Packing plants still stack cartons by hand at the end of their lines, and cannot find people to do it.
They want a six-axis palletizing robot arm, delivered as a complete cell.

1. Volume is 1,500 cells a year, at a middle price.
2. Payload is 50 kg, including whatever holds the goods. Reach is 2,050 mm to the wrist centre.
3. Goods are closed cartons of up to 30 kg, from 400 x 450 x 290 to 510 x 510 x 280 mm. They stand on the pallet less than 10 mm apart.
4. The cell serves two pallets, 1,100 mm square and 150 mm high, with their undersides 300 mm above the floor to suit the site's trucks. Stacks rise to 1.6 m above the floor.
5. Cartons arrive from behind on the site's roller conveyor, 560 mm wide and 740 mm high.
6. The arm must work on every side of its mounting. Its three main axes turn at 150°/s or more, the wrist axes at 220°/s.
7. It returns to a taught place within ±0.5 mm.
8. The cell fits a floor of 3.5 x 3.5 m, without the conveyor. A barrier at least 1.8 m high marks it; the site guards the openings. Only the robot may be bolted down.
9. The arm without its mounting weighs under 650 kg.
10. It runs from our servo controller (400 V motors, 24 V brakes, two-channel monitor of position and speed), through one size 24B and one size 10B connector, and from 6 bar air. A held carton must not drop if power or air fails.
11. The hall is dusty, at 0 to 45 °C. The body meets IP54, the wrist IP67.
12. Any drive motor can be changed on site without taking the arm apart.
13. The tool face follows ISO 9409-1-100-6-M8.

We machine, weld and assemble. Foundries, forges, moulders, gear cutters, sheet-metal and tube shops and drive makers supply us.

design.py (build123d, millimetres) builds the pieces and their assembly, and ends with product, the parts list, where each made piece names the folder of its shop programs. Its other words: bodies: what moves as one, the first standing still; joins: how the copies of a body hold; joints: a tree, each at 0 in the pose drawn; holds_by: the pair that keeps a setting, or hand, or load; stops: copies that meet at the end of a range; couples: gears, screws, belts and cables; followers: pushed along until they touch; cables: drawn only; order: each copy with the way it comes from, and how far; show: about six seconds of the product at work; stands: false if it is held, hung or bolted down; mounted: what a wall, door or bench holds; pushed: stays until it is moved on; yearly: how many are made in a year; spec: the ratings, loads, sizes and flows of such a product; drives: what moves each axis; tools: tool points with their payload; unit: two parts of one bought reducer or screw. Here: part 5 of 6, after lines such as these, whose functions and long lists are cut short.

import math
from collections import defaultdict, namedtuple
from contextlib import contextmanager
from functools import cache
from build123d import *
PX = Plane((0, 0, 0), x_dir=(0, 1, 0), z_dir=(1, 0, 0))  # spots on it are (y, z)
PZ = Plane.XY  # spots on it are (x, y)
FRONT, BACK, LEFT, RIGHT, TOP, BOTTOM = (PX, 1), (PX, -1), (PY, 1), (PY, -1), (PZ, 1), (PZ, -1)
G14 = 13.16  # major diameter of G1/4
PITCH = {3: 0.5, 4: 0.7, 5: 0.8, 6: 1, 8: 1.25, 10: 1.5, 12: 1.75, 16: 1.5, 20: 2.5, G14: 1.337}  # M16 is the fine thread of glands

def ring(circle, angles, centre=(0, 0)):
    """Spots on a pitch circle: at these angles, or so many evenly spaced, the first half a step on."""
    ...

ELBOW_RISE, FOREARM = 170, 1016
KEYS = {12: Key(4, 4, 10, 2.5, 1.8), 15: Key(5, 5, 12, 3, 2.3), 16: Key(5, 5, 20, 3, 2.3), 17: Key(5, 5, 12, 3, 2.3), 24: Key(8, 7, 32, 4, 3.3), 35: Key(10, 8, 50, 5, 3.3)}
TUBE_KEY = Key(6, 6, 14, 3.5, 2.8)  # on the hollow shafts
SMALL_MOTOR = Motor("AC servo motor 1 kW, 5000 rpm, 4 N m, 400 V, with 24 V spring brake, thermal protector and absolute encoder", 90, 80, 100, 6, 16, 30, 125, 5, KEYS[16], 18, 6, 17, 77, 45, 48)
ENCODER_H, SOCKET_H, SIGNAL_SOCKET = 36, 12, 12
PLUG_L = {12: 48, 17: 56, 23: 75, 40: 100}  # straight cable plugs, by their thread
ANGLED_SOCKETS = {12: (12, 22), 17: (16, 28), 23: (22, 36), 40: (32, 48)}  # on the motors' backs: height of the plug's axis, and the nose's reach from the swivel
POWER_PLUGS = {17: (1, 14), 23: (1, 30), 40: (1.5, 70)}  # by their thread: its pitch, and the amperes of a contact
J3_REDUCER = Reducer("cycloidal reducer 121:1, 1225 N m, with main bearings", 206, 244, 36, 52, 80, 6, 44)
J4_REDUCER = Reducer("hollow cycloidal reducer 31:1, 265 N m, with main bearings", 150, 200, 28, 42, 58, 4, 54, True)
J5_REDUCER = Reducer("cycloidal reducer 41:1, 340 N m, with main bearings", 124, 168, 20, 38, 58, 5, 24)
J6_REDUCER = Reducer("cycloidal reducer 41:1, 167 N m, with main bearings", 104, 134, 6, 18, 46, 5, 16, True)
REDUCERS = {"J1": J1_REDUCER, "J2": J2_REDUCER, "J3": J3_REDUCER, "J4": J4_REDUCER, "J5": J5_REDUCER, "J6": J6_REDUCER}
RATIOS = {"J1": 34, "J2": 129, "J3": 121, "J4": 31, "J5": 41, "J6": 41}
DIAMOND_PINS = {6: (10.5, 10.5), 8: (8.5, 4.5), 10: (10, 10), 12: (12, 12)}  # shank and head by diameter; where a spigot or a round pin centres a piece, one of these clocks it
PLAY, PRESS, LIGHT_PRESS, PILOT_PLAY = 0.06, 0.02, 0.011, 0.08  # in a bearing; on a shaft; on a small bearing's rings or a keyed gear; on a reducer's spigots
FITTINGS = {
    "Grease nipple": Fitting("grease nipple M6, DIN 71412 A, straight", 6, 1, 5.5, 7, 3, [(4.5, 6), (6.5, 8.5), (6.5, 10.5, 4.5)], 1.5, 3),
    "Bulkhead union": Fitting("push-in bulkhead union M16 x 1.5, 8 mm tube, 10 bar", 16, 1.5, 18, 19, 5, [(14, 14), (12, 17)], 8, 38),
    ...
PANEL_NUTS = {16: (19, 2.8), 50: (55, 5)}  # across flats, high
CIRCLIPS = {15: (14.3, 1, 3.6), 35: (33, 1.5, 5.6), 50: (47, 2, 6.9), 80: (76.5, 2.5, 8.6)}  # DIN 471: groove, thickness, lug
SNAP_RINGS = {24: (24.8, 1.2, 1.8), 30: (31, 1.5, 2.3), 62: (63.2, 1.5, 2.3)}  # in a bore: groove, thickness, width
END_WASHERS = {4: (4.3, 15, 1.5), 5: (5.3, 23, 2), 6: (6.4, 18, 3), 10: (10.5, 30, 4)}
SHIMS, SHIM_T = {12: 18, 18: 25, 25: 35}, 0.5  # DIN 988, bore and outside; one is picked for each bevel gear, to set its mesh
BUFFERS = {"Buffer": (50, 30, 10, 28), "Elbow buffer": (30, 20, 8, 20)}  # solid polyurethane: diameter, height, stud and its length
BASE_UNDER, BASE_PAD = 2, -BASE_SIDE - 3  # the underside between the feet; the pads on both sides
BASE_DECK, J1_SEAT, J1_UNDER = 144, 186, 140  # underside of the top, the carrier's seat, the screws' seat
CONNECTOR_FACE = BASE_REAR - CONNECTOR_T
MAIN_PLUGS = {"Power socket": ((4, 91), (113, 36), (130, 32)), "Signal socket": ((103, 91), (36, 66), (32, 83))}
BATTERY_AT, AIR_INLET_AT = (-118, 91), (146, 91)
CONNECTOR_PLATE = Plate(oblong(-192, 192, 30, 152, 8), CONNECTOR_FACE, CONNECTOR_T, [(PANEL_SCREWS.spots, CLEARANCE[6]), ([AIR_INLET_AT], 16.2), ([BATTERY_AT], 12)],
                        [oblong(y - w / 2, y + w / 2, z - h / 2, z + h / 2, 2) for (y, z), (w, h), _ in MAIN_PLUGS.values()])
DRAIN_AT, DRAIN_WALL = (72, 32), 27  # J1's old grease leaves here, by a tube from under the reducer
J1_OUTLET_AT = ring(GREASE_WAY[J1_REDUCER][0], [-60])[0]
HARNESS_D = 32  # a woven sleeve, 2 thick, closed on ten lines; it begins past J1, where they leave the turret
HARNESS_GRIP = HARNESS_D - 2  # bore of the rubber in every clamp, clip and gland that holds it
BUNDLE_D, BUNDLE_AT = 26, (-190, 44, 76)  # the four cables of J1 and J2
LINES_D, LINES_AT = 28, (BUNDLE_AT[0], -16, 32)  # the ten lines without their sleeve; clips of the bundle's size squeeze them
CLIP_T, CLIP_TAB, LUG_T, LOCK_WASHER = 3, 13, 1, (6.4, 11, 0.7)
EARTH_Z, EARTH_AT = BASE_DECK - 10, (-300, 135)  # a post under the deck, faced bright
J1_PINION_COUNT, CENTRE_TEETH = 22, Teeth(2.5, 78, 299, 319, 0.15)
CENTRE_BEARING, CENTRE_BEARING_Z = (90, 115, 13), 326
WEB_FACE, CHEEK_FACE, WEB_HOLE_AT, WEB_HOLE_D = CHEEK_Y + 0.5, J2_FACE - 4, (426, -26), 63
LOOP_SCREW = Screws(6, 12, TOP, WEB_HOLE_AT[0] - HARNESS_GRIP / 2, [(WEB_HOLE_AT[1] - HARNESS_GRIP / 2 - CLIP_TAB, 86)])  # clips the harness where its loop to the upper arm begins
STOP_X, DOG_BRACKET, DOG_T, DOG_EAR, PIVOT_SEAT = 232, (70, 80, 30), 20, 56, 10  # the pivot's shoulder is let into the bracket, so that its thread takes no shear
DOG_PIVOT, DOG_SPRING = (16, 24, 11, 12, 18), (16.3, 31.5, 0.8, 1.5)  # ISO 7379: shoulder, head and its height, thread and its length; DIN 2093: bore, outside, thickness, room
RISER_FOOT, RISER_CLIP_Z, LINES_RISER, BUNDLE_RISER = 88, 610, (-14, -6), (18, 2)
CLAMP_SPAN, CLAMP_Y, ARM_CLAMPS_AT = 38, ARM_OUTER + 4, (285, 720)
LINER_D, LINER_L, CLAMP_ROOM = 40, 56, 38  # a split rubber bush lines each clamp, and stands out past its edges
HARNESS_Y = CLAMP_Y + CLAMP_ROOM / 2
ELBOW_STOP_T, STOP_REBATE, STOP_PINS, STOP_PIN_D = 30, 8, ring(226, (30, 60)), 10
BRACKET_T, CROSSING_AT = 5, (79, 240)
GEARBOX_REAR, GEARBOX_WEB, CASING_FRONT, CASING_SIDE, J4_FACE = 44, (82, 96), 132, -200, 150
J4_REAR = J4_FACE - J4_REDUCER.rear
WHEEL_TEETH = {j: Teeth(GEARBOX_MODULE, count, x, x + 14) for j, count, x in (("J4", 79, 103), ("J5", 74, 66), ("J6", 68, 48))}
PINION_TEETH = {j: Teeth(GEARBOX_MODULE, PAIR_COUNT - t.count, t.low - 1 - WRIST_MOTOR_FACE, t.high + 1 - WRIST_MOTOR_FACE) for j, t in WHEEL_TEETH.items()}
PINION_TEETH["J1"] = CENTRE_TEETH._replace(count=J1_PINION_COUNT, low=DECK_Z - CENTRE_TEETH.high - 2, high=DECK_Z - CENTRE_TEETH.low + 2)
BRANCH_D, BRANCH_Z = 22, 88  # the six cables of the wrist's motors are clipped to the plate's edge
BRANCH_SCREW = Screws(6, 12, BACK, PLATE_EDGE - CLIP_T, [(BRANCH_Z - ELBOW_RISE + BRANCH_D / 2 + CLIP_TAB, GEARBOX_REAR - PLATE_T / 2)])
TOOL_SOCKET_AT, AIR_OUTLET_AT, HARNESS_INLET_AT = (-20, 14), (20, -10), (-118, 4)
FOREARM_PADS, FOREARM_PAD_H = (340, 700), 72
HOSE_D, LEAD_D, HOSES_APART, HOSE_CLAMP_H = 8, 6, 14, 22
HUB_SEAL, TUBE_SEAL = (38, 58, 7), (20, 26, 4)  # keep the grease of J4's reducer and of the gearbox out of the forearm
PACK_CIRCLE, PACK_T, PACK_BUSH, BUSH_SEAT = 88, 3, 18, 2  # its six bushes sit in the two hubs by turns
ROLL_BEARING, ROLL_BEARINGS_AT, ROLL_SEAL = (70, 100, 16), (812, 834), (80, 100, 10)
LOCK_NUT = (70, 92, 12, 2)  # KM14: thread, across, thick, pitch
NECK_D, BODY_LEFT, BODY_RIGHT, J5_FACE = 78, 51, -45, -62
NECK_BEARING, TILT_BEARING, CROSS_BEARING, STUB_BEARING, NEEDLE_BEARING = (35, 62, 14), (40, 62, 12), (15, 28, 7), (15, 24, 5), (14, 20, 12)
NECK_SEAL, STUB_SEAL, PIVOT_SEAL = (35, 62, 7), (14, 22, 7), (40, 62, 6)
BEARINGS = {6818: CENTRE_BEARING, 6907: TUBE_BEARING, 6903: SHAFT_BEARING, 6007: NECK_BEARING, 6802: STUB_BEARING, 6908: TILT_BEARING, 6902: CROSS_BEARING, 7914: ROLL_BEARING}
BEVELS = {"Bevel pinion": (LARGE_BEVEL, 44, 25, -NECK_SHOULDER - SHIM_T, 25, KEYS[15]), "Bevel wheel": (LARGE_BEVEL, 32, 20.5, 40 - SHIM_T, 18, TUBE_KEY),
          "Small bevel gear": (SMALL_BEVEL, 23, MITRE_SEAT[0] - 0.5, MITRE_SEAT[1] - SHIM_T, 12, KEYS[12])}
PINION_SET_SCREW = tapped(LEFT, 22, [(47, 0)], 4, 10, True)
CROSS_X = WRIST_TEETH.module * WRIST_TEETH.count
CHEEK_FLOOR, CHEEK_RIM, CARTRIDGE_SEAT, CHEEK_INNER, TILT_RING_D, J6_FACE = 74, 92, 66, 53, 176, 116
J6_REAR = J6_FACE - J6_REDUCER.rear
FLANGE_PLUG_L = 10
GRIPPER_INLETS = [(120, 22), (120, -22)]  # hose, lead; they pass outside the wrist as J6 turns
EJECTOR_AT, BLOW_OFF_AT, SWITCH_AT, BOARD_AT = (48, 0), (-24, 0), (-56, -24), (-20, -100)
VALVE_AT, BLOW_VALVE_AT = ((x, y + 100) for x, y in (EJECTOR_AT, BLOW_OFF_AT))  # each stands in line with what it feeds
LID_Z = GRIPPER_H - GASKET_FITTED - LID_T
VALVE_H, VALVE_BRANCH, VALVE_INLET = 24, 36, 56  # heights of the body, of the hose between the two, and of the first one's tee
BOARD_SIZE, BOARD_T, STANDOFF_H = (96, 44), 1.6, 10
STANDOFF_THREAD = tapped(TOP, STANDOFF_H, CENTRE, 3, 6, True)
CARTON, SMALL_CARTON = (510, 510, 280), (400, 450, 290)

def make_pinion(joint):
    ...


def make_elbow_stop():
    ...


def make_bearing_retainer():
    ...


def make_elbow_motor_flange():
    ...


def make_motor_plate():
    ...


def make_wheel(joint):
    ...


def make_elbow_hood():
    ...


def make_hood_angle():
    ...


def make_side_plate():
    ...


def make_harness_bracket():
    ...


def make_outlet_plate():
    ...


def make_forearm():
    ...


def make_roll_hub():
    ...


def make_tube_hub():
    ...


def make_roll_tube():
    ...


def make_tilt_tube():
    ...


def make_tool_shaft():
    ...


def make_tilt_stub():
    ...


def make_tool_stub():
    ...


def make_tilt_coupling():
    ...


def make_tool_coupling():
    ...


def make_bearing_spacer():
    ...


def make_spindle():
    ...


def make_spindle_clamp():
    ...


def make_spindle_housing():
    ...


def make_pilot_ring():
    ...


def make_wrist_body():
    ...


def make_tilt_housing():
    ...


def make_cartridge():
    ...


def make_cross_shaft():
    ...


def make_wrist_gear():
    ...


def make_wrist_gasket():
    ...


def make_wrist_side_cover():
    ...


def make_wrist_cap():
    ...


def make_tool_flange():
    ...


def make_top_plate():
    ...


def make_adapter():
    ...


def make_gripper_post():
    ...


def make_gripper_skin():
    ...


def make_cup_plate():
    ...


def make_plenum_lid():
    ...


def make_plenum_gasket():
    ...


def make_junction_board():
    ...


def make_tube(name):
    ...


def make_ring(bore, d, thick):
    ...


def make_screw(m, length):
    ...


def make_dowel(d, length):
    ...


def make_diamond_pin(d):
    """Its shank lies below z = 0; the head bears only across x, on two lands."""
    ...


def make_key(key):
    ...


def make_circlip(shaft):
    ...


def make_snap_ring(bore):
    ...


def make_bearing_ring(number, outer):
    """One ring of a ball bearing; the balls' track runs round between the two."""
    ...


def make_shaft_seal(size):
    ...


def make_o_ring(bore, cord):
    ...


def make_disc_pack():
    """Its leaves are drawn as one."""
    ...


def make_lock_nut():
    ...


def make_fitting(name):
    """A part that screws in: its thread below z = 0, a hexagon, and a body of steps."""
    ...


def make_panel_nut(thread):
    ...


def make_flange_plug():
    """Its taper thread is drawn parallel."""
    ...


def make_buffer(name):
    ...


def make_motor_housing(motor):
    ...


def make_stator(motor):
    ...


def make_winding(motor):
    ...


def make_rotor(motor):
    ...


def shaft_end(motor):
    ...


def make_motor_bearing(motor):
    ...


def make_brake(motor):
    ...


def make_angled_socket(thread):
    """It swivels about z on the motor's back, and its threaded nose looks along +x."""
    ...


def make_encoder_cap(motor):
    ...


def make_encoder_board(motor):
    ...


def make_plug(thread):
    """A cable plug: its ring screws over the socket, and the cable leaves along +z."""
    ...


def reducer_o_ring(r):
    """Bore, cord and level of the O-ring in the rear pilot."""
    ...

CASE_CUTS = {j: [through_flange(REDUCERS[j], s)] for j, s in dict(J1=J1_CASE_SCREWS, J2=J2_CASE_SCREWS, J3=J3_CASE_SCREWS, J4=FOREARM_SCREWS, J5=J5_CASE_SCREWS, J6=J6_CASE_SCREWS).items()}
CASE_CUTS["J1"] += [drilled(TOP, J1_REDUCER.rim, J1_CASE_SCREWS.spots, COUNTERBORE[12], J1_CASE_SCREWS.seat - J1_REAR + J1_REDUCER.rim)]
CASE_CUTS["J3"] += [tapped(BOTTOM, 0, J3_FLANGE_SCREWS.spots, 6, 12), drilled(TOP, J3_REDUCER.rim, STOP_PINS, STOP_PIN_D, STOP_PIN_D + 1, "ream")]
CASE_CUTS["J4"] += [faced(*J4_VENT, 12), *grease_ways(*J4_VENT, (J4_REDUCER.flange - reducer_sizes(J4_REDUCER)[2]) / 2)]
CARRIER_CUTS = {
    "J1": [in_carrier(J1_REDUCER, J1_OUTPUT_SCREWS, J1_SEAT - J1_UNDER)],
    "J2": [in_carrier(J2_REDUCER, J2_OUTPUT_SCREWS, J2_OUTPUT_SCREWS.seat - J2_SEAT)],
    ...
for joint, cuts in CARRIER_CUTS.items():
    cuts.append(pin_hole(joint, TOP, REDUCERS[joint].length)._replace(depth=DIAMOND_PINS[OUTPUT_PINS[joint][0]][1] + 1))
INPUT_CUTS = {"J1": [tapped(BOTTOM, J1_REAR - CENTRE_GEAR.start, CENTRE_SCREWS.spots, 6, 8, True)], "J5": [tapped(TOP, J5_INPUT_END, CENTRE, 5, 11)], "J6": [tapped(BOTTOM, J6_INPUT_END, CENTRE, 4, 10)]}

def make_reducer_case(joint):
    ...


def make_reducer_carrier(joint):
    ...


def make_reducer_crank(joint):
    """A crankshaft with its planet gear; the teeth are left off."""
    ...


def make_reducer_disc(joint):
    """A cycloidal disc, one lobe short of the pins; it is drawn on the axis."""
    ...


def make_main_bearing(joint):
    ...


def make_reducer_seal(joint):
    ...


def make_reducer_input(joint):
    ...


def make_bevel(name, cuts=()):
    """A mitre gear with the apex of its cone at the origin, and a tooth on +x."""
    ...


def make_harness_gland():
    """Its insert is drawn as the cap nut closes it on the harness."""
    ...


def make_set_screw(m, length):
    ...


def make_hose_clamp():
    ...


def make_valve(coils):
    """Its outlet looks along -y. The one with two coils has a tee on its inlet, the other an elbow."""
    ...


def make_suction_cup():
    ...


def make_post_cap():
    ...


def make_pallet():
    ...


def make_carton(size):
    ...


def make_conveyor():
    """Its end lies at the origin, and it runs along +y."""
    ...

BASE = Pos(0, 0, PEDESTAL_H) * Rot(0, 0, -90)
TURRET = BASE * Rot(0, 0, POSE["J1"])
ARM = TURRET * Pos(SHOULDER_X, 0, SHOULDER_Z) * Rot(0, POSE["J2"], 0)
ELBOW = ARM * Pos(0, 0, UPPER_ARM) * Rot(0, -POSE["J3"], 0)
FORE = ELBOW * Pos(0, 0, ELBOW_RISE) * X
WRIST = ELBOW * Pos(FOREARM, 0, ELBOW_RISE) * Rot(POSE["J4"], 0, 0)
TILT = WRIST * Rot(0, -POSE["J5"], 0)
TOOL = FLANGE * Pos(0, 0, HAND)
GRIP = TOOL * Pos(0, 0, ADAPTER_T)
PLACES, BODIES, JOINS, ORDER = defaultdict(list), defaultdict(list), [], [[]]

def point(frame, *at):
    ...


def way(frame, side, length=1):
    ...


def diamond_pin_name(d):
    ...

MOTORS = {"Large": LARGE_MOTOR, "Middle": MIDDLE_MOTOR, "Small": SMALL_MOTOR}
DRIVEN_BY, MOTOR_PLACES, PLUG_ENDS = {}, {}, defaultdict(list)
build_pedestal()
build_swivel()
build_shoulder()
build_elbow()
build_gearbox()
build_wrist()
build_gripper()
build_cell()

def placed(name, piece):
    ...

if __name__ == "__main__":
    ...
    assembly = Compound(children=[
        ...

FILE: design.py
        *placed("J3 reducer O-ring", make_o_ring(*reducer_o_ring(J3_REDUCER)[:2])),  # J3 reducer O-ring
        *placed("J3 reducer crank", make_reducer_crank("J3")),  # J3 reducer crank
        *placed("J3 reducer disc", make_reducer_disc("J3")),  # J3 reducer disc
        *placed("Elbow motor flange", make_elbow_motor_flange()),  # Elbow motor flange
        *placed("Elbow stop", make_elbow_stop()),  # Elbow stop
        *placed("Dowel 10x20", make_dowel(10, 20)),  # Dowel 10x20
        *placed("Diamond pin 10", make_diamond_pin(STOP_PIN_D)),  # Diamond pin 10
        *placed("Elbow buffer", make_buffer("Elbow buffer")),  # Elbow buffer
        *placed("Harness bracket", make_harness_bracket()),  # Harness bracket
        *placed("Harness gland", make_harness_gland()),  # Harness gland
        *placed("Panel nut M50", make_panel_nut(50)),  # Panel nut M50
        *placed("Bearing 6907 outer ring", make_bearing_ring(6907, outer=True)),  # Bearing 6907 outer ring
        *placed("Bearing 6907 inner ring", make_bearing_ring(6907, outer=False)),  # Bearing 6907 inner ring
        *placed("Bearing retainer", make_bearing_retainer()),  # Bearing retainer
        *placed("J4 reducer case", make_reducer_case("J4")),  # J4 reducer case
        *placed("J4 reducer carrier", make_reducer_carrier("J4")),  # J4 reducer carrier
        *placed("J4 reducer input", make_reducer_input("J4")),  # J4 reducer input
        *placed("J4 reducer bearing", make_main_bearing("J4")),  # J4 reducer bearing
        *placed("J4 reducer seal", make_reducer_seal("J4")),  # J4 reducer seal
        *placed("J4 reducer O-ring", make_o_ring(*reducer_o_ring(J4_REDUCER)[:2])),  # J4 reducer O-ring
        *placed("J4 reducer crank", make_reducer_crank("J4")),  # J4 reducer crank
        *placed("J4 reducer disc", make_reducer_disc("J4")),  # J4 reducer disc
        *placed("Diamond pin 8", make_diamond_pin(8)),  # Diamond pin 8
        *placed("Key 6x6x14", make_key(TUBE_KEY)),  # Key 6x6x14
        *placed("J4 wheel", make_wheel("J4")),  # J4 wheel
        *placed("Circlip 50", make_circlip(50)),  # Circlip 50
        *placed("Side plate", make_side_plate()),  # Side plate
        *placed("Hood angle", make_hood_angle()),  # Hood angle
        *placed("J3 reducer input", make_reducer_input("J3")),  # J3 reducer input
        *placed("Outlet plate", make_outlet_plate()),  # Outlet plate
        *placed("Tool socket", make_fitting("Tool socket")),  # Tool socket
        *placed("Roll hub", make_roll_hub()),  # Roll hub
        *placed("Hub seal", make_shaft_seal(HUB_SEAL)),  # Hub seal
        *placed("Tilt tube", make_tilt_tube()),  # Tilt tube
        *placed("Tube seal", make_shaft_seal(TUBE_SEAL)),  # Tube seal
        *placed("Tool shaft", make_tool_shaft()),  # Tool shaft
        *placed("Roll tube", make_roll_tube()),  # Roll tube
        *placed("Tube hub", make_tube_hub()),  # Tube hub
        *placed("Disc pack", make_disc_pack()),  # Disc pack
        *placed("Forearm", make_forearm()),  # Forearm
        *placed("Hose clamp", make_hose_clamp()),  # Hose clamp
        *placed("J5 wheel", make_wheel("J5")),  # J5 wheel
        *placed("Circlip 35", make_circlip(35)),  # Circlip 35
        *placed("Key 5x5x12", make_key(KEYS[15])),  # Key 5x5x12
        *placed("J6 wheel", make_wheel("J6")),  # J6 wheel
        *placed("Motor plate", make_motor_plate()),  # Motor plate
        *placed("Bearing 6903 outer ring", make_bearing_ring(6903, outer=True)),  # Bearing 6903 outer ring
        *placed("Bearing 6903 inner ring", make_bearing_ring(6903, outer=False)),  # Bearing 6903 inner ring
        *placed("Snap ring 30", make_snap_ring(30)),  # Snap ring 30
        *placed("Dowel 6x20", make_dowel(6, 20)),  # Dowel 6x20
        *placed("Diamond pin 6", make_diamond_pin(6)),  # Diamond pin 6
        *placed("Dowel 8x16", make_dowel(8, 16)),  # Dowel 8x16
        *placed("Small motor stator", make_stator(SMALL_MOTOR)),  # Small motor stator
        *placed("Small motor rotor", make_rotor(SMALL_MOTOR)),  # Small motor rotor
        *placed("Small motor housing", make_motor_housing(SMALL_MOTOR)),  # Small motor housing
        *placed("Small motor winding", make_winding(SMALL_MOTOR)),  # Small motor winding
        *placed("Small motor brake", make_brake(SMALL_MOTOR)),  # Small motor brake
        *placed("Small motor bearing", make_motor_bearing(SMALL_MOTOR)),  # Small motor bearing
        *placed("Small motor O-ring", make_o_ring(SMALL_MOTOR.pilot + 3, 2)),  # Small motor O-ring
        *placed("Small motor encoder cap", make_encoder_cap(SMALL_MOTOR)),  # Small motor encoder cap
        *placed("Small motor encoder board", make_encoder_board(SMALL_MOTOR)),  # Small motor encoder board
        *placed("Small motor power socket", make_angled_socket(SMALL_MOTOR.socket)),  # Small motor power socket
        *placed("Small motor signal socket", make_angled_socket(SIGNAL_SOCKET)),  # Small motor signal socket
        *placed("Key 5x5x20", make_key(KEYS[16])),  # Key 5x5x20
        *placed("J4 pinion", make_pinion("J4")),  # J4 pinion
        *placed("End washer M6", make_ring(*END_WASHERS[6])),  # End washer M6
        *placed("Plug M17", make_plug(17)),  # Plug M17
        *placed("J5 pinion", make_pinion("J5")),  # J5 pinion
        *placed("J6 pinion", make_pinion("J6")),  # J6 pinion
        *placed("Elbow hood", make_elbow_hood()),  # Elbow hood
        *placed("Wrist body", make_wrist_body()),  # Wrist body
        *placed("Tilt stub", make_tilt_stub()),  # Tilt stub
        *placed("Needle bearing", make_ring(NEEDLE_BEARING[0] + PLAY, NEEDLE_BEARING[1] + LIGHT_PRESS, NEEDLE_BEARING[2])),  # Needle bearing
        *placed("Bearing 6007 outer ring", make_bearing_ring(6007, outer=True)),  # Bearing 6007 outer ring
        *placed("Bearing 6007 inner ring", make_bearing_ring(6007, outer=False)),  # Bearing 6007 inner ring
        *placed("Shim 25", make_ring(25, SHIMS[25], SHIM_T)),  # Shim 25
        *placed("Bevel pinion", make_bevel("Bevel pinion", [PINION_SET_SCREW])),  # Bevel pinion
        *placed("Set screw", make_set_screw(4, 5)),  # Set screw
        *placed("Tool stub", make_tool_stub()),  # Tool stub
        *placed("Bearing 6802 outer ring", make_bearing_ring(6802, outer=True)),  # Bearing 6802 outer ring
        *placed("Bearing 6802 inner ring", make_bearing_ring(6802, outer=False)),  # Bearing 6802 inner ring
        *placed("Snap ring 24", make_snap_ring(24)),  # Snap ring 24
        *placed("Snap ring 62", make_snap_ring(62)),  # Snap ring 62
        *placed("Stub seal", make_shaft_seal(STUB_SEAL)),  # Stub seal
        *placed("Neck seal", make_shaft_seal(NECK_SEAL)),  # Neck seal
        *placed("Pivot seal", make_shaft_seal(PIVOT_SEAL)),  # Pivot seal
        *placed("Tool coupling", make_tool_coupling()),  # Tool coupling
        *placed("Tilt coupling", make_tilt_coupling()),  # Tilt coupling
        *placed("Shim 12", make_ring(12, SHIMS[12], SHIM_T)),  # Shim 12
        *placed("Key 4x4x10", make_key(KEYS[12])),  # Key 4x4x10
        *placed("Small bevel gear", make_bevel("Small bevel gear")),  # Small bevel gear
        *placed("End washer M4", make_ring(*END_WASHERS[4])),  # End washer M4
        *placed("Spindle", make_spindle()),  # Spindle
        *placed("Spindle clamp", make_spindle_clamp()),  # Spindle clamp
        *placed("Spindle housing", make_spindle_housing()),  # Spindle housing
        *placed("Bearing 7914 outer ring", make_bearing_ring(7914, outer=True)),  # Bearing 7914 outer ring
        *placed("Bearing 7914 inner ring", make_bearing_ring(7914, outer=False)),  # Bearing 7914 inner ring
        *placed("Bearing spacer", make_bearing_spacer()),  # Bearing spacer
        *placed("Lock nut", make_lock_nut()),  # Lock nut
        *placed("Pilot ring", make_pilot_ring()),  # Pilot ring
        *placed("Bearing 6908 outer ring", make_bearing_ring(6908, outer=True)),  # Bearing 6908 outer ring
        *placed("Bearing 6908 inner ring", make_bearing_ring(6908, outer=False)),  # Bearing 6908 inner ring
        *placed("Tilt housing", make_tilt_housing()),  # Tilt housing
        *placed("J5 reducer case", make_reducer_case("J5")),  # J5 reducer case
        *placed("J5 reducer carrier", make_reducer_carrier("J5")),  # J5 reducer carrier
        *placed("J5 reducer input", make_reducer_input("J5")),  # J5 reducer input
        *placed("J5 reducer bearing", make_main_bearing("J5")),  # J5 reducer bearing
        *placed("J5 reducer seal", make_reducer_seal("J5")),  # J5 reducer seal
        *placed("J5 reducer O-ring", make_o_ring(*reducer_o_ring(J5_REDUCER)[:2])),  # J5 reducer O-ring
        *placed("J5 reducer crank", make_reducer_crank("J5")),  # J5 reducer crank
        *placed("J5 reducer disc", make_reducer_disc("J5")),  # J5 reducer disc
        *placed("Shim 18", make_ring(18, SHIMS[18], SHIM_T)),  # Shim 18
        *placed("Bevel wheel", make_bevel("Bevel wheel")),  # Bevel wheel
        *placed("End washer M5", make_ring(*END_WASHERS[5])),  # End washer M5
        *placed("Wrist cap", make_wrist_cap()),  # Wrist cap
        *placed("Cartridge", make_cartridge()),  # Cartridge
        *placed("Bearing 6902 outer ring", make_bearing_ring(6902, outer=True)),  # Bearing 6902 outer ring
        *placed("Bearing 6902 inner ring", make_bearing_ring(6902, outer=False)),  # Bearing 6902 inner ring
        *placed("Cross shaft", make_cross_shaft()),  # Cross shaft
        *placed("Wrist gear", make_wrist_gear()),  # Wrist gear
        *placed("Circlip 15", make_circlip(15)),  # Circlip 15
        *placed("Wrist gasket", make_wrist_gasket()),  # Wrist gasket
        *placed("Wrist side cover", make_wrist_side_cover()),  # Wrist side cover
        *placed("J6 reducer case", make_reducer_case("J6")),  # J6 reducer case
        *placed("J6 reducer carrier", make_reducer_carrier("J6")),  # J6 reducer carrier
        *placed("J6 reducer input", make_reducer_input("J6")),  # J6 reducer input
        *placed("J6 reducer bearing", make_main_bearing("J6")),  # J6 reducer bearing
        *placed("J6 reducer seal", make_reducer_seal("J6")),  # J6 reducer seal
        *placed("J6 reducer O-ring", make_o_ring(*reducer_o_ring(J6_REDUCER)[:2])),  # J6 reducer O-ring
        *placed("J6 reducer crank", make_reducer_crank("J6")),  # J6 reducer crank
        *placed("J6 reducer disc", make_reducer_disc("J6")),  # J6 reducer disc
        *placed("Tool flange", make_tool_flange()),  # Tool flange
        *placed("Flange plug", make_flange_plug()),  # Flange plug
        *placed("Adapter", make_adapter()),  # Adapter
        *placed("Top plate", make_top_plate()),  # Top plate
        *placed("Gripper post", make_gripper_post()),  # Gripper post
        *placed("Cup plate", make_cup_plate()),  # Cup plate
        *placed("Plenum gasket", make_plenum_gasket()),  # Plenum gasket
        *placed("Plenum lid", make_plenum_lid()),  # Plenum lid
        *placed("Ejector", make_fitting("Ejector")),  # Ejector
        *placed("Blow-off valve", make_fitting("Blow-off valve")),  # Blow-off valve
        *placed("Vacuum switch", make_fitting("Vacuum switch")),  # Vacuum switch
        *placed("Valve", make_valve(coils=2)),  # Valve
        *placed("Blow valve", make_valve(coils=1)),  # Blow valve
        *placed("Standoff", make_fitting("Standoff")),  # Standoff
        *placed("Junction board", make_junction_board()),  # Junction board
        *placed("Cup stem", make_fitting("Cup stem")),  # Cup stem
        *placed("Suction cup", make_suction_cup()),  # Suction cup
        *placed("Gripper skin", make_gripper_skin()),  # Gripper skin
        *placed("Fence post", make_tube("Fence post")),  # Fence post
        *placed("Conveyor", make_conveyor()),  # Conveyor
        *placed("Fence rail", make_tube("Fence rail")),  # Fence rail
        *placed("Long rail", make_tube("Long rail")),  # Long rail
        *placed("Post cap", make_post_cap()),  # Post cap
        *placed("Stand leg", make_tube("Stand leg")),  # Stand leg
        *placed("Stand rail", make_tube("Stand rail")),  # Stand rail
        *placed("Pallet", make_pallet()),  # Pallet
        *placed("Carton", make_carton(CARTON)),  # Carton
        *placed("Small carton", make_carton(SMALL_CARTON)),  # Small carton
        *placed("Screw M3x6", make_screw(3, 6)),  # Screw M3x6
        *placed("Screw M4x10", make_screw(4, 10)),  # Screw M4x10
        *placed("Screw M4x30", make_screw(4, 30)),  # Screw M4x30
        *placed("Screw M5x8", make_screw(5, 8)),  # Screw M5x8
        *placed("Screw M5x12", make_screw(5, 12)),  # Screw M5x12
        *placed("Screw M5x16", make_screw(5, 16)),  # Screw M5x16
        *placed("Screw M5x20", make_screw(5, 20)),  # Screw M5x20
        *placed("Screw M6x8", make_screw(6, 8)),  # Screw M6x8
        *placed("Screw M6x12", make_screw(6, 12)),  # Screw M6x12
        *placed("Screw M6x16", make_screw(6, 16)),  # Screw M6x16
        *placed("Screw M6x20", make_screw(6, 20)),  # Screw M6x20
        *placed("Screw M6x25", make_screw(6, 25)),  # Screw M6x25
        *placed("Screw M6x30", make_screw(6, 30)),  # Screw M6x30
        *placed("Screw M6x35", make_screw(6, 35)),  # Screw M6x35
        *placed("Screw M6x65", make_screw(6, 65)),  # Screw M6x65
        *placed("Screw M8x10", make_screw(8, 10)),  # Screw M8x10
        *placed("Screw M8x16", make_screw(8, 16)),  # Screw M8x16
        *placed("Screw M8x20", make_screw(8, 20)),  # Screw M8x20
        *placed("Screw M8x25", make_screw(8, 25)),  # Screw M8x25
        *placed("Screw M8x30", make_screw(8, 30)),  # Screw M8x30
        *placed("Screw M8x55", make_screw(8, 55)),  # Screw M8x55
        *placed("Screw M8x60", make_screw(8, 60)),  # Screw M8x60
        *placed("Screw M10x25", make_screw(10, 25)),  # Screw M10x25
        *placed("Screw M10x30", make_screw(10, 30)),  # Screw M10x30
        *placed("Screw M10x35", make_screw(10, 35)),  # Screw M10x35
        *placed("Screw M10x40", make_screw(10, 40)),  # Screw M10x40
        *placed("Screw M10x110", make_screw(10, 110)),  # Screw M10x110
        *placed("Screw M12x16", make_screw(12, 16)),  # Screw M12x16
        *placed("Screw M12x25", make_screw(12, 25)),  # Screw M12x25
        *placed("Screw M12x40", make_screw(12, 40)),  # Screw M12x40
        *placed("Screw M12x50", make_screw(12, 50)),  # Screw M12x50
        *placed("Screw M12x65", make_screw(12, 65)),  # Screw M12x65
        *placed("Screw M20x55", make_screw(20, 55)),  # Screw M20x55
    ])

# ================================================================ product

YELLOW, BLACK, GREY, WHITE, OCHRE = "#e3b81e paint", "#2b2b2d paint", "#55565a paint", "#e4e4e2 paint", "#b8952a paint"
MADE = {
    ("cast iron", BLACK): ["Base"],
    ("ductile iron", YELLOW): ["Turret", "Upper arm", "Wrist body", "Tilt housing"],
    ("aluminium A356", YELLOW): ["Elbow casing", "Forearm"],
    ("PC-ABS V0", "#e3b81e plastic"): ["Shoulder cover", "Elbow hood"],
    ("case-hardening steel 16MnCr5", "steel"): ["Centre gear", "J1 pinion", "J4 pinion", "J5 pinion", "J6 pinion", "J4 wheel", "J5 wheel", "J6 wheel", "Wrist gear", "Tool stub"],
    ("steel C45", "steel"): ["Roll hub", "Tube hub", "Roll tube", "Tilt tube", "Tool shaft", "Tilt stub", "Tilt coupling", "Tool coupling", "Spindle", "Spindle clamp", "Bearing spacer", "Cartridge", "Cross shaft", "Pilot ring", "Cable pipe"],
    ("steel C45", "blackened steel"): ["Tool flange"],
    ("aluminium 6061-T6", "aluminium"): ["Elbow motor flange", "Motor plate", "Adapter", "Gripper post", "Plenum lid"],
    ("aluminium 6061-T6", YELLOW): ["Spindle housing", "Wrist cap", "Wrist side cover"],
    ("aluminium 6061-T6", GREY): ["Top plate", "Cup plate"],
    ("aluminium 5052-H32", GREY): ["Gripper skin"],
    ("mild steel S235", BLACK): ["Connector plate", "Zero bracket"],
    ("mild steel S235", "zinc steel"): ["Bearing retainer"],
    ("mild steel S235", YELLOW): ["Dog bracket", "Limit dog", "Elbow stop", "Harness clamp", "Harness cover", "Harness bracket", "Side plate", "Hood angle", "Outlet plate"],
    ("mild steel S235", WHITE): ["Floor plate", "Pedestal shell", "Pedestal top"],
    ("mild steel S235", OCHRE): ["Fence post", "Fence rail", "Long rail"],
    ("mild steel S235", "#a9abad paint"): ["Stand leg", "Stand rail"],
    ("rubber NBR", "black rubber"): ["Wrist gasket", "Plenum gasket"],
    ("FR4", "green"): ["Junction board"],
}
PIECES = {name: {"folder": name.lower().replace(" ", "_"), "material": material, "finish": finish} for (material, finish), names in MADE.items() for name in names}


def bought(name, what, material="steel", finish="steel", grams=None, **more):
    PIECES[name] = {"bought": what, "material": material, "finish": finish, **({"grams": round(grams, 1)} if grams else {}), **more}


def thread(male, d, pitch, start, end, at=(0, 0), plane=PZ):
    return {"male": male, "d": d, "pitch": pitch, "from": point(plane.location, *at, start), "to": point(plane.location, *at, end)}


def tapped_holes(cuts):
    return [thread(False, c.d, PITCH[c.d], c.level, c.level - c.side[1] * c.depth, at, c.side[0]) for c in cuts if c.kind == "tap" for at in c.spots]


def socket_thread(d, pitch):
    high, reach = ANGLED_SOCKETS[d]
    return [thread(True, d, pitch, reach - SOCKET_H, reach, (0, high), PX)]


def list_drives():
    for size, motor in MOTORS.items():
        pitch, amperes = POWER_PLUGS[motor.socket]
        for part, material, finish, share, threads in (
            ("housing", "aluminium", BLACK, 0.17, []), ("stator", "electrical steel", "steel", 0.19, []), ("winding", "copper", "copper", 0.15, []),
            ("rotor", "steel", "steel", 0.19, tapped_holes([shaft_end(motor)])), ("bearing", "steel", "steel", 0.016, []), ("brake", "steel", BLACK, 0.25, []),
            ("power socket", "zinc", "nickel", 0.008, socket_thread(motor.socket, pitch)), ("signal socket", "zinc", "nickel", 0.02 / motor.kg, socket_thread(SIGNAL_SOCKET, 1)),
            ("encoder cap", "PA6", "#c0281e plastic", 0.003, []), ("encoder board", "FR4", "green", 0.0006, []), ("O-ring", "nitrile rubber", "black rubber", 0.0002, []),
        ):
            bought(f"{size} motor {part}", motor.name, material, finish, 1000 * motor.kg * share, **({"threads": threads} if threads else {}))
        bought(f"Plug M{motor.socket}", f"motor power and brake plug M{motor.socket}, keyed, 630 V, {amperes} A", "zinc", "nickel", motor.socket**2 / 4, threads=[thread(False, motor.socket, pitch, 0, SOCKET_H - 2)])
    bought("Plug M12", "signal plug M12, 8 pins, keyed, shielded, 30 V, 2 A", "zinc", "nickel", 22, threads=[thread(False, SIGNAL_SOCKET, 1, 0, SOCKET_H - 2)])
    for joint, r in REDUCERS.items():
        for part, material, finish, cuts in (
            ("case", "steel", YELLOW if joint == "J4" else "#19191a paint", CASE_CUTS[joint]), ("carrier", "steel", "blackened steel", CARRIER_CUTS[joint]),
            ("input", "steel", "steel", INPUT_CUTS.get(joint, [])), ("crank", "steel", "steel", []), ("disc", "steel", "steel", []),
            ("bearing", "steel", "steel", []), ("seal", "nitrile rubber", "black rubber", []), ("O-ring", "nitrile rubber", "black rubber", []),
        ):
            bought(f"{joint} reducer {part}", r.name, material, finish, **({"threads": tapped_holes(cuts)} if tapped_holes(cuts) else {}))
    for name, ((heel, _, count), _, _, _, bore, _) in BEVELS.items():
        bought(name, f"straight mitre gear, module {2 * heel / count:g}, {count} teeth, bore {bore} with keyway, hardened and lapped")
    PIECES["Bevel pinion"]["threads"] = tapped_holes([PINION_SET_SCREW])

def list_small_parts():
    for name in PLACES:
        kind, _, size = name.partition(" ")
        if kind == "Screw":
            PIECES[name] = {"bought": "ISO4762 " + size, "finish": "blackened steel"}
        elif kind == "Dowel":
            PIECES[name] = {"bought": "ISO2338 " + size}
        elif kind == "Key":
            bought(name, f"feather key {size.replace('x', ' x ')} with round ends, DIN 6885")
        elif kind == "Washer":
            PIECES[name] = {"bought": "ISO7089 " + size}
    for m, (_, d, thick) in END_WASHERS.items():
        bought(f"End washer M{m}", f"thick hardened washer M{m}, {d} x {thick}, for a shaft's end", finish="blackened steel")
    for number, (bore, d, width) in BEARINGS.items():
        for side in ("inner", "outer"):
            bought(f"Bearing {number} {side} ring", f"{'angular contact' if number > 7000 else 'deep groove'} ball bearing {number}, {bore} x {d} x {width}" + ", sealed on both sides, greased for life" * (number in (6007, 6802, 6903, 6908, 7914)))
    bought("Needle bearing", "drawn cup needle bearing HK1412, {} x {} x {}".format(*NEEDLE_BEARING), grams=11)
    for bore, (_, thick, _) in SNAP_RINGS.items():
        bought(f"Snap ring {bore}", f"snap ring for a {bore} bore, {thick} thick, flat wire", "spring steel", "blackened steel", flexible=True)
    for bore, d in SHIMS.items():
        bought(f"Shim {bore}", f"shim ring DIN 988, {bore} x {d}, {SHIM_T} thick, from a set in steps of 0.05")
    for name, (d, high, stud, length) in BUFFERS.items():
        bought(name, f"stop buffer {d} x {high}, solid polyurethane rubber, 92 Shore A, stud M{stud} x {length}", "polyurethane rubber", "black rubber", 110 * (d / 50) ** 2 * high / 30, threads=[thread(True, stud, PITCH[stud], 0, -length)])
    for name, size in (("Shaft seal", ROLL_SEAL), ("Hub seal", HUB_SEAL), ("Tube seal", TUBE_SEAL), ("Neck seal", NECK_SEAL), ("Stub seal", STUB_SEAL), ("Pivot seal", PIVOT_SEAL)):
        bought(name, "rotary shaft seal {} x {} x {}, type A, nbr".format(*size), "nitrile rubber", "black rubber", (size[1] ** 2 - size[0] ** 2) * size[2] / 860)
    for name, d in (("Harness clip", HARNESS_GRIP), ("Bundle clip", BUNDLE_D), ("Branch clip", BRANCH_D)):
        bought(name, f"rubber-lined P-clip {d} x 16, DIN 3016, for M6", finish="zinc steel", grams=d / 2)
    for shaft, (groove, thick, _) in CIRCLIPS.items():
        bought(f"Circlip {shaft}", f"shaft circlip DIN 471 {shaft} x {thick}", "spring steel", "blackened steel", flexible=True)
    for name, f in FITTINGS.items():
        plastic = "gland" in name
        bought(name, f.name, "nylon" if plastic else "brass", "black plastic" if plastic else "nickel", f.grams, threads=[thread(True, f.thread, f.pitch, 0, -f.length)])
    PIECES["Standoff"]["threads"] += tapped_holes([STANDOFF_THREAD])
    PIECES["Tool socket"]["threads"] += [thread(True, SIGNAL_SOCKET, 1, 4, 14)]
    for m, (flats, high) in PANEL_NUTS.items():
        bought(f"Panel nut M{m}", f"brass panel nut M{m} x 1.5, {flats} across flats", "brass", "nickel", threads=[thread(False, m, 1.5, 0, high)])
    PIECES["Set screw"] = {"bought": "ISO4026 M4x5", "finish": "blackened steel"}
    bought("Bonded seal", "bonded seal M6, 6.7 x 11 x 1, nitrile, 400 bar", finish="zinc steel")
    for d, (shank, head) in DIAMOND_PINS.items():
        bought(diamond_pin_name(d), f"diamond locating pin {d} x {shank + head}, press-fit shank {shank} long, hardened and ground")
    bought("Grommet", f"split rubber sleeve grommet for a {WEB_HOLE_D} mm hole, for a {HARNESS_D} mm bundle", "rubber", "black rubber")
    bought("Clamp liner", f"split rubber insert for a cable clamp, {HARNESS_GRIP} x {LINER_D} x {LINER_L}", "rubber", "black rubber")
    bought("Earth lug", "ring terminal M6 for 4 mm2, tinned copper", "copper", "nickel")
    bought("Toothed washer", "serrated lock washer DIN 6798 A, M6", "spring steel", "zinc steel")
    bought("Lock nut", "bearing lock nut KM14, M70 x 2, self-locking", threads=[thread(False, LOCK_NUT[0], LOCK_NUT[3], 0, LOCK_NUT[2])])
    bought("Disc pack", f"disc pack of an all-steel shaft coupling, six collar bushes for M10 on a {PACK_CIRCLE} circle, 400 N m, 800 peak, 0.5 mm of end float each way", "stainless steel")
    bought("Drain plug", "screw plug DIN908 G1/4, steel, hexagon socket 6", finish="zinc steel", threads=[thread(True, G14, PITCH[G14], 0, -12)])
    bought("Flange plug", "taper screw plug DIN 906 R1/4, steel, hexagon socket 7", finish="zinc steel", threads=[thread(True, G14, PITCH[G14], 0, -FLANGE_PLUG_L)])
    bought("Shoulder screw", f"shoulder screw ISO 7379, {DOG_PIVOT[0]} x {DOG_T + PIVOT_SEAT}, M{DOG_PIVOT[3]}, 12.9", finish="blackened steel", threads=[thread(True, DOG_PIVOT[3], PITCH[DOG_PIVOT[3]], -DOG_T - PIVOT_SEAT, -DOG_T - PIVOT_SEAT - DOG_PIVOT[4])])
    bought("Disc spring", "disc spring DIN 2093 C 31.5, 31.5 x 16.3 x 0.8, free height 1.85", "spring steel", "blackened steel", flexible=True)
    bought("Pipe liner", "split cable bush for a 70 mm bore, 64 mm clear, nylon", "nylon", "black plastic")
    bought("Power socket", "heavy-duty modular socket, size 24B, 9 x 40 A, 24 x 16 A and earth, 500 V, IP65", "aluminium", "#8d9094 paint", 380)
    bought("Signal socket", "heavy-duty socket, size 10B, 42 x 10 A, 250 V, IP65", "aluminium", "#8d9094 paint", 200)
    bought("Battery box", "battery box with four alkaline C cells and a fuse, 6 V, for the encoders' backup", "ABS", "black plastic", 380)
    bought("Hose clamp", "twin hose clamp 8 and 6 mm, polypropylene", "PP", "black plastic")
    bought("Valve", "3/2 impulse solenoid valve, two coils, detented, 24 V, 2 W, 8 mm push-in tee and outlet, 10 bar", "aluminium", "black plastic", 130)  # it stays as it is if the power fails
    bought("Blow valve", "3/2 solenoid valve, normally closed, spring return, 24 V, 2 W, 8 mm push-in elbow and outlet, 10 bar", "aluminium", "black plastic", 100)
    bought("Suction cup", FITTINGS["Cup stem"].name, "nitrile rubber", "black rubber", 53)
    bought("Post cap", "tube end plug or cap, plug for tube 50 x 50 x 1-2.5", "polyethylene", "#b8952a plastic", 14)
    bought("Pallet", "plastic pallet 1100 x 1100 x 150, four-way", "PP", "#77737f plastic", 18000, prop=True)
    bought("Carton", "filled carton 510 x 510 x 280", "card", "#efeef3 paint", 15000, prop=True)
    bought("Small carton", "filled carton 400 x 450 x 290", "card", "#efeef3 paint", 10000, prop=True)
    bought("Conveyor", "roller conveyor section 500 wide, 1900 long, 740 high", finish="zinc steel", grams=55000)  # the end of the site's line; its rollers are drawn fixed


list_drives()
list_small_parts()

# Each axis: the body that it sits on, the one that it moves, its frame and direction, and its rated and peak torque and speed.
AXES = {
    "J1": ("frame", "turret", BASE, TOP, 1200, 4000, 175),
    "J2": ("turret", "upper arm", ARM, LEFT, 3130, 6500, 175),
    "J3": ("upper arm", "elbow", ELBOW, RIGHT, 1220, 2500, 175),
    "J4": ("elbow", "wrist", WRIST, FRONT, 260, 660, 250),
    "J5": ("wrist", "hand", WRIST, RIGHT, 310, 800, 250),
    "J6": ("hand", "flange", TOOL, TOP, 160, 410, 355),
}
GEAR_RATIOS = {j: -wheel.count / PINION_TEETH[j].count for j, wheel in WHEEL_TEETH.items()}
# Each shaft of the gearing: the body that carries it, its frame and direction, what it follows and at what ratio, and the two copies that mesh.
# J4 also turns the gearing of J5 and J6, and J5 that of J6, which their motors make up for; each shaft follows its own axis alone
SHAFTS = {
    "J1 input": ("turret", TURRET * Pos(0, 0, CENTRE_BEARING_Z), TOP, "J1", -RATIOS["J1"], "J1 reducer input-1", "J1 reducer carrier-1"),
    "J1 rotor": ("turret", MOTOR_PLACES["J1"][1], BOTTOM, "J1 input", -CENTRE_TEETH.count / J1_PINION_COUNT, "J1 pinion-1", "Centre gear-1"),
    "J2 rotor": ("turret", MOTOR_PLACES["J2"][1], TOP, "J2", RATIOS["J2"], "J2 reducer input-1", "J2 reducer carrier-1"),
    "J3 rotor": ("elbow", MOTOR_PLACES["J3"][1], BOTTOM, "J3", -RATIOS["J3"], "J3 reducer input-1", "J3 reducer carrier-1"),
    "J4 input": ("elbow", FORE * Pos(0, 0, J4_REAR), TOP, "J4", RATIOS["J4"], "J4 reducer input-1", "J4 reducer carrier-1"),
    "J4 rotor": ("elbow", MOTOR_PLACES["J4"][1], TOP, "J4 input", GEAR_RATIOS["J4"], "J4 pinion-1", "J4 wheel-1"),
    "J5 input": ("hand", WRIST * Pos(0, J5_FACE, 0), RIGHT, "J5", -RATIOS["J5"], "J5 reducer input-1", "J5 reducer carrier-1"),
    "tilt tube": ("elbow", FORE * Pos(0, 0, GEARBOX_WEB[1]), TOP, "J5 input", 1 - 1 / RATIOS["J5"], "Bevel pinion-1", "Bevel wheel-1"),
    "J5 rotor": ("elbow", MOTOR_PLACES["J5"][1], TOP, "tilt tube", GEAR_RATIOS["J5"], "J5 pinion-1", "J5 wheel-1"),
    "J6 input": ("hand", TILT * Pos(J6_REAR, 0, 0), FRONT, "J6", RATIOS["J6"], "J6 reducer input-1", "J6 reducer carrier-1"),
    "cross shaft 2": ("hand", TILT * Pos(CROSS_X, CHEEK_INNER, 0), LEFT, "J6 input", -1, "Small bevel gear-3", "Small bevel gear-4"),
    "cross shaft 1": ("hand", TILT * Pos(0, CHEEK_INNER, 0), LEFT, "cross shaft 2", -1, "Wrist gear-1", "Wrist gear-2"),
    "tool shaft": ("elbow", FORE * Pos(0, 0, GEARBOX_REAR), TOP, "cross shaft 1", 1, "Small bevel gear-1", "Small bevel gear-2"),
    "J6 rotor": ("elbow", MOTOR_PLACES["J6"][1], TOP, "tool shaft", GEAR_RATIOS["J6"], "J6 pinion-1", "J6 wheel-1"),
}


def cable(d, finish, *stations):
    """A cable through stations of (body, frame, point, direction)."""
    return {"d": d, "finish": finish, "through": [[body, point(frame, *at), way(frame, (Plane(z_dir=toward, origin=(0, 0, 0)), 1))] for body, frame, at, toward in stations]}


def along(body, frame, *stations):
    return [(body, frame, at, toward) for at, toward in stations]


def into_plug(joint, socket):
    """The last station of a motor's power (0) or encoder (1) cable."""
    return PLUG_ENDS[joint][socket]


UP, DOWN, AHEAD, ASTERN, PORT, STARBOARD = (0, 0, 1), (0, 0, -1), (1, 0, 0), (-1, 0, 0), (0, 1, 0), (0, -1, 0)
POWER, SIGNAL, EARTH, AIR, GREASE, SLEEVE = "black rubber", "#4a4a50 plastic", "green-yellow plastic", "#2a6fc2 plastic", "#e8e4d8 plastic", "#8b8b93 plastic"
SOCKET_BACK = CONNECTOR_PLATE.low + 16


def from_socket(name, y, z=0):
    """The first station of a cable, so far off the middle of that socket's back."""
    at = MAIN_PLUGS[name][0]
    return (SOCKET_BACK, at[0] + y, at[1] + z), AHEAD


def abreast(lane, stations):
    """The stations of a line that keeps its place beside these round every bend; lane is that place (y, z) at the first."""
    offset, before, beside_them = Vector(0, *lane), Vector(AHEAD), []
    for body, frame, at, toward in stations:
        axis = before.cross(Vector(toward))
        if axis.length > 1e-6:
            offset = offset.rotate(Axis((0, 0, 0), axis), before.get_angle(Vector(toward)))
        beside_them.append((body, frame, tuple(offset + at), toward))
        before = Vector(toward)
    return beside_them


def riser(at):
    """The run that twists: straight up the pipe at that spot, and through its clip on the turret."""
    return along("frame", BASE, ((*at, RISER_FOOT), UP)) + along("turret", TURRET, *[((*at, RISER_CLIP_Z + end), UP) for end in (-8, 8)])


def up_the_pipe(start, lane):
    """From a main socket through the base's clip, down in a slack bow, and up to the turret's clip; lane is its place in the first."""
    x, y, z = BUNDLE_AT
    bow = along("frame", BASE, *[((x + end, y, z), AHEAD) for end in (-8, 8)], ((-33, 38, 26), (1, -0.7, 0)))
    return along("frame", BASE, start) + abreast(lane, bow + riser(BUNDLE_RISER))


HARNESS_START = (WEB_HOLE_AT[1], CHEEK_FACE - 6, WEB_HOLE_AT[0])


def into_harness(d, finish, start, angle, *between):
    """One of the ten lines, at that angle round the thickest: from the connector plate through the base's clip and up to the turret's,
    and then, tied to the others, in an arch under the cover and down to the sleeve's mouth in the grommet."""
    x, y, z = LINES_AT
    floor = along("frame", BASE, *[((x + end, y, z), AHEAD) for end in (-25, 8)], ((LINES_RISER[0] - (RISER_FOOT - z), LINES_RISER[1], z), AHEAD))
    arch = along("turret", TURRET, ((-64, -13, 668), (-1, -0.13, 0)), *[((-113, -19, level), DOWN) for level in (618, 481)], ((-63, 4, WEB_HOLE_AT[0]), (1, 0.46, 0)), (HARNESS_START, PORT))
    lane = (0, 0) if angle is None else ring(LINES_D - d, [angle])[0]
    return cable(d, finish, *along("frame", BASE, start, *between), *abreast(lane, floor + riser(LINES_RISER) + arch))


HARNESS_END = (CASING_FRONT - 10, *HARNESS_INLET_AT)


def branch(d, finish, *stations):
    """One of the cables that leave the harness inside the elbow hood."""
    return cable(d, finish, *along("elbow", ELBOW, (HARNESS_END, ASTERN), *stations[:-1]), stations[-1])


def to_the_wrist_motor(joint, socket, angle, *behind):
    """Over the elbow motor, through the clip at that angle round its middle, along the wrist's motors, and by these stations behind them."""
    y, z = ring(BRANCH_D - 8, [angle], (BRANCH_SCREW.seat - BRANCH_D / 2, BRANCH_Z))[0]
    return branch(*((8, POWER), (6, SIGNAL))[socket], ((z - 4, y, 46), UP), *[((x, y, z), ASTERN) for x in (GEARBOX_REAR + 1, 0)], *behind, into_plug(joint, socket))


def to_the_gripper(side, start, inlet, high):
    """From an outlet round the forearm to its clamps, past the wrist, and to its coupling on the gripper.
    Past the last clamp, hose and lead are spirals that stretch to 2 m for the wrist's whole range; their middle lines are drawn."""
    y, top = side * HOSES_APART / 2, ELBOW_RISE + FOREARM_PAD_H + HOSE_CLAMP_H / 2
    return (along("elbow", ELBOW, (start, AHEAD), ((216 - 10 * side, 68 * side, 72), (0, 0.3 * side, 1)), ((219 - 7 * side, 84 * side, 155), (0.2, 0.05 * side, 1)), ((258, 58 * side, 230), (0.6, -0.6 * side, 0.6)), *[((x + end, y, top), AHEAD) for x in FOREARM_PADS for end in (-12, 12)])
            + along("wrist", WRIST, ((-170, 66 + y, 104), (1, 1, 0.2)), ((-24 + 2 * y, 196 + y, 6), (0.4, 0.1, -1)))
            + along("flange", GRIP, ((*inlet, -high - 10), UP), ((*inlet, -high), UP)))


def from_valve(valve, fitting, high):
    """The hose from a valve's outlet, in an arch into the top of a fitting that is so high."""
    x, y = fitting
    return cable(HOSE_D, AIR, *along("flange", GRIP, ((x, valve[1] - 22, LID_Z - VALVE_H / 2), STARBOARD), ((x, y + 52, LID_Z - 38), DOWN), ((x, y + 52, LID_Z - high - 6), DOWN),
                                     ((x, y + 26, LID_Z - high - 32), STARBOARD), ((x, y, LID_Z - high - 6), UP), ((x, y, LID_Z - high), UP)))


def from_board(x, end, high):
    """A lead from the board's plug at that x, in an arch to a part that is so high."""
    start = Vector(BOARD_AT[0] + x, BOARD_AT[1] + 12)
    middle, run = (start + Vector(*end)) / 2, Vector(*end) - start
    return cable(4, POWER, *along("flange", GRIP, ((start.X, start.Y, BOARD_TOP), DOWN), ((middle.X, middle.Y, LID_Z - 80), tuple(run)), ((*end, LID_Z - high), UP)))


BOARD_TOP = LID_Z - STANDOFF_H - BOARD_T - 10
# Rails, all from the controller through the two main sockets:
#   motor power, 3 x 400 V from the servo amplifiers, which limit it: J1 and J3 25 A peak on 2.5 mm2 and 30 A plugs, J2 40 A on 4 mm2 and a 70 A plug, all nine phases on the
#     power socket's 40 A contacts; J4 to J6 7 A on 1 mm2 and 14 A plugs, on nine of its 16 A contacts
#   earth, from the power socket: a 4 mm2 wire to the base's own screw, and a core in each power cable
#   brakes, 24 V from the brake driver, 1.2 A on the main axes and 0.5 A on the wrist: a pair in each power cable, on twelve more 16 A contacts; the stop circuit drops the amplifiers' contactor and this rail
#   encoders, 5 V 0.3 A and a serial pair each, in the grey cables; 6 V from the battery box keeps their count when the supply is off
#   tool, 24 V 0.5 A: three outputs (suck and stop for the valve's two coils, blow for the blow valve) and one input for the vacuum switch, through the two tool sockets and the junction board
#   air, 6 bar: base inlet, harness, elbow outlet, gripper inlet; then the valve and the ejector, which empties the plenum behind the six cups, or the blow valve and the blow-off, which fill it to let go.
#     With both valves shut no air flows. A stop or a power cut shuts the blow valve and leaves the other as it is, so a carton stays held and an empty gripper stays off.
#     If the air fails, the non-return valves of ejector and blow-off keep the vacuum; the flow valve in its stem shuts a cup that isn't covered
# The thirteen cables through J1 are torsion-rated robot cable with PUR sheaths, for 360 degrees a metre each way, and the air line is PU tube.
# Between the clips of base and turret they lie singly and are greased, with no sleeve or tie
CABLES = [
    cable(12, POWER, *up_the_pipe(from_socket("Power socket", 30), (-7, 0)), *along("turret", TURRET, ((-12, -47, 668), (-0.6, -1, 0)), ((-97, -195, 613), (-0.27, -1, 0)), ((-67, -253, 592), (1, -0.27, -0.5))), into_plug("J1", 0)),
    cable(6, SIGNAL, *up_the_pipe(from_socket("Signal socket", 6, 22), (-1, 9.5)), *along("turret", TURRET, ((9, 6, 650), UP), ((-22, -32, 690), (-0.8, -1, -0.2)), ((-106, -100, 620), (-0.5, -0.4, -1)), ((-122, -141, 562), STARBOARD)), into_plug("J1", 1)),
    cable(14, POWER, *up_the_pipe(from_socket("Power socket", 45), (6, 0)), *along("turret", TURRET, ((21, -58, 683), STARBOARD), ((-36, -202, 629), STARBOARD)), into_plug("J2", 0)),
    cable(6, SIGNAL, *up_the_pipe(from_socket("Signal socket", -6, 22), (-1, -9.5)),
          *along("turret", TURRET, ((36, -34, 650), (0.35, -1, 0)), *[((47, -64, z), DOWN) for z in (618, 500)], ((78, -92, 458), (1, -0.9, 0)), ((184, -196, 458), (1, -1.2, 0))), into_plug("J2", 1)),
    into_harness(12, POWER, from_socket("Power socket", -18), None),
    *[into_harness(8, POWER, from_socket("Power socket", y, z), angle) for y, z, angle in ((-30, 9, 108), (-44, 6, 156), (-40, -8, 204))],
    *[into_harness(6, SIGNAL, from_socket("Signal socket", y, z), angle) for y, z, angle in ((-6, -2, 68), (6, -6, 34), (-6, -14, 0), (6, -18, -34))],
    into_harness(LEAD_D, POWER, from_socket("Signal socket", -6, -26), -68),
    into_harness(HOSE_D, AIR, ((CONNECTOR_FACE + 18, *AIR_INLET_AT), AHEAD), -108, ((-305, 70, 30), (0.3, -1, -0.4))),
    cable(4, EARTH, *along("frame", BASE, from_socket("Power socket", 48, 12), ((-318, 72, 122), (0.5, 1, 0.3)), ((EARTH_AT[0], EARTH_AT[1] - 22, EARTH_Z - LOCK_WASHER[2] - 3.4), PORT))),
    cable(4, POWER, *along("frame", BASE, ((CONNECTOR_PLATE.low, *BATTERY_AT), AHEAD), ((-350, BATTERY_AT[0], BATTERY_AT[1]), AHEAD), ((-335, 0, 130), PORT), (from_socket("Signal socket", -10, 28)[0], ASTERN))),
    cable(HOSE_D, GREASE, *along("frame", BASE, ((*J1_OUTLET_AT, J1_UNDER - 21), DOWN), ((DRAIN_AT[1], J1_OUTLET_AT[1] - 47, DRAIN_AT[0]), STARBOARD), ((DRAIN_AT[1], BASE_PAD + DRAIN_WALL + 21, DRAIN_AT[0]), STARBOARD))),
    cable(HARNESS_D, SLEEVE, *along("turret", TURRET, (HARNESS_START, PORT), ((WEB_HOLE_AT[1], LOOP_SCREW.spots[0][1] + 8, WEB_HOLE_AT[0]), PORT), ((-20, 262, 390), (0.2, 1, -0.4)), ((180, 378, 350), (1, -0.15, 0.2))),  # this loop keeps a radius of 3.5 diameters over J2's whole range
          *along("upper arm", ARM, ((102, 292, 35), (-0.6, -0.2, 1)), *[((0, HARNESS_Y, z + end), UP) for z in ARM_CLAMPS_AT for end in (-25, 25)], ((-12, 370, 988), (0.3, 0.55, 0.8))),  # this loop keeps a radius of 3.5 diameters over J3's whole range
          *along("elbow", ELBOW, ((124, 428, 220), (1, -0.2, 0.05)), ((248, 308, 152), (0.2, -0.85, -0.5)), *[((CROSSING_AT[1], y, CROSSING_AT[0]), STARBOARD) for y in (130, 75)], ((262, -20, 54), (0.1, -1, -0.5)), ((CASING_FRONT + 31, *HARNESS_INLET_AT), ASTERN), (HARNESS_END, ASTERN))),
    branch(12, POWER, ((82, -152, 24), (0, -1, 0.6)), ((64, -184, 92), (-0.45, 0, 1)), ((12, -178, 134), (-1, 0.12, 0)), into_plug("J3", 0)),
    branch(6, SIGNAL, ((96, -142, 6), (-0.1, -1, 0.15)), into_plug("J3", 1)),
    to_the_wrist_motor("J4", 0, 0, ((-104, -115, 88), ASTERN), ((-134, -85, 88), PORT), ((-134, -40, 88), PORT), ((-118, 8, 132), (0.3, 0, 1))),
    to_the_wrist_motor("J4", 1, -60, ((-104, -118, 80), ASTERN), ((-134, -88, 78), PORT), ((-134, -20, 78), PORT)),
    to_the_wrist_motor("J5", 0, 120, ((-76, -146, 118), (-1, -0.25, 0.7))),
    to_the_wrist_motor("J5", 1, 60, ((-112, -118, 98), ASTERN), ((-142, -88, 104), (0, 1, 0.2)), ((-138, -42, 122), (0.3, 1, 0.8))),
    to_the_wrist_motor("J6", 0, -120, ((-72, -126, 76), (-1, 0, -0.2)), ((-108, -112, 44), (-0.3, 0.5, -1)), ((-112, -78, 24), PORT)),
    to_the_wrist_motor("J6", 1, 180, ((-72, -140, 98), (-1, -0.15, 0.4))),
    branch(LEAD_D, POWER, ((82, -68, 14), PORT), ("elbow", ELBOW, (CASING_FRONT - 13, *TOOL_SOCKET_AT), AHEAD)),
    branch(HOSE_D, AIR, ((76, -72, -8), PORT), ((76, -20, -10), PORT), ("elbow", ELBOW, (CASING_FRONT - 16, *AIR_OUTLET_AT), AHEAD)),
    cable(HOSE_D, AIR, *to_the_gripper(1, (CASING_FRONT + 19, *AIR_OUTLET_AT), GRIPPER_INLETS[0], 17)),
    cable(LEAD_D, POWER, *to_the_gripper(-1, (CASING_FRONT + 8 + PLUG_L[SIGNAL_SOCKET], *TOOL_SOCKET_AT), GRIPPER_INLETS[1], 4 + PLUG_L[SIGNAL_SOCKET])),
    cable(HOSE_D, AIR, *along("flange", GRIP, ((*GRIPPER_INLETS[0], 18), UP), ((VALVE_AT[0], VALVE_AT[1] + 4, LID_Z - VALVE_INLET), UP))),
    cable(LEAD_D, POWER, *along("flange", GRIP, ((*GRIPPER_INLETS[1], 15), UP), ((BOARD_AT[0], BOARD_AT[1] - 12, BOARD_TOP), UP))),
    cable(HOSE_D, AIR, *along("flange", GRIP, *[((x + end, y + 4, LID_Z - VALVE_BRANCH), ASTERN) for (x, y), end in ((VALVE_AT, -20), (BLOW_VALVE_AT, 20))])),
    from_valve(VALVE_AT, EJECTOR_AT, 112),
    from_valve(BLOW_VALVE_AT, BLOW_OFF_AT, 36),
    from_board(24, (VALVE_AT[0] - 8, VALVE_AT[1] + 34), VALVE_H),
    from_board(2.5, (BLOW_VALVE_AT[0], BLOW_VALVE_AT[1] + 34), VALVE_H),
    from_board(-27, SWITCH_AT, 52),
]


def plumb(shoulder, elbow):
    """These two angles, with the wrist bent so that the gripper hangs plumb."""
    return {"J2": shoulder, "J3": elbow, "J5": shoulder - elbow}
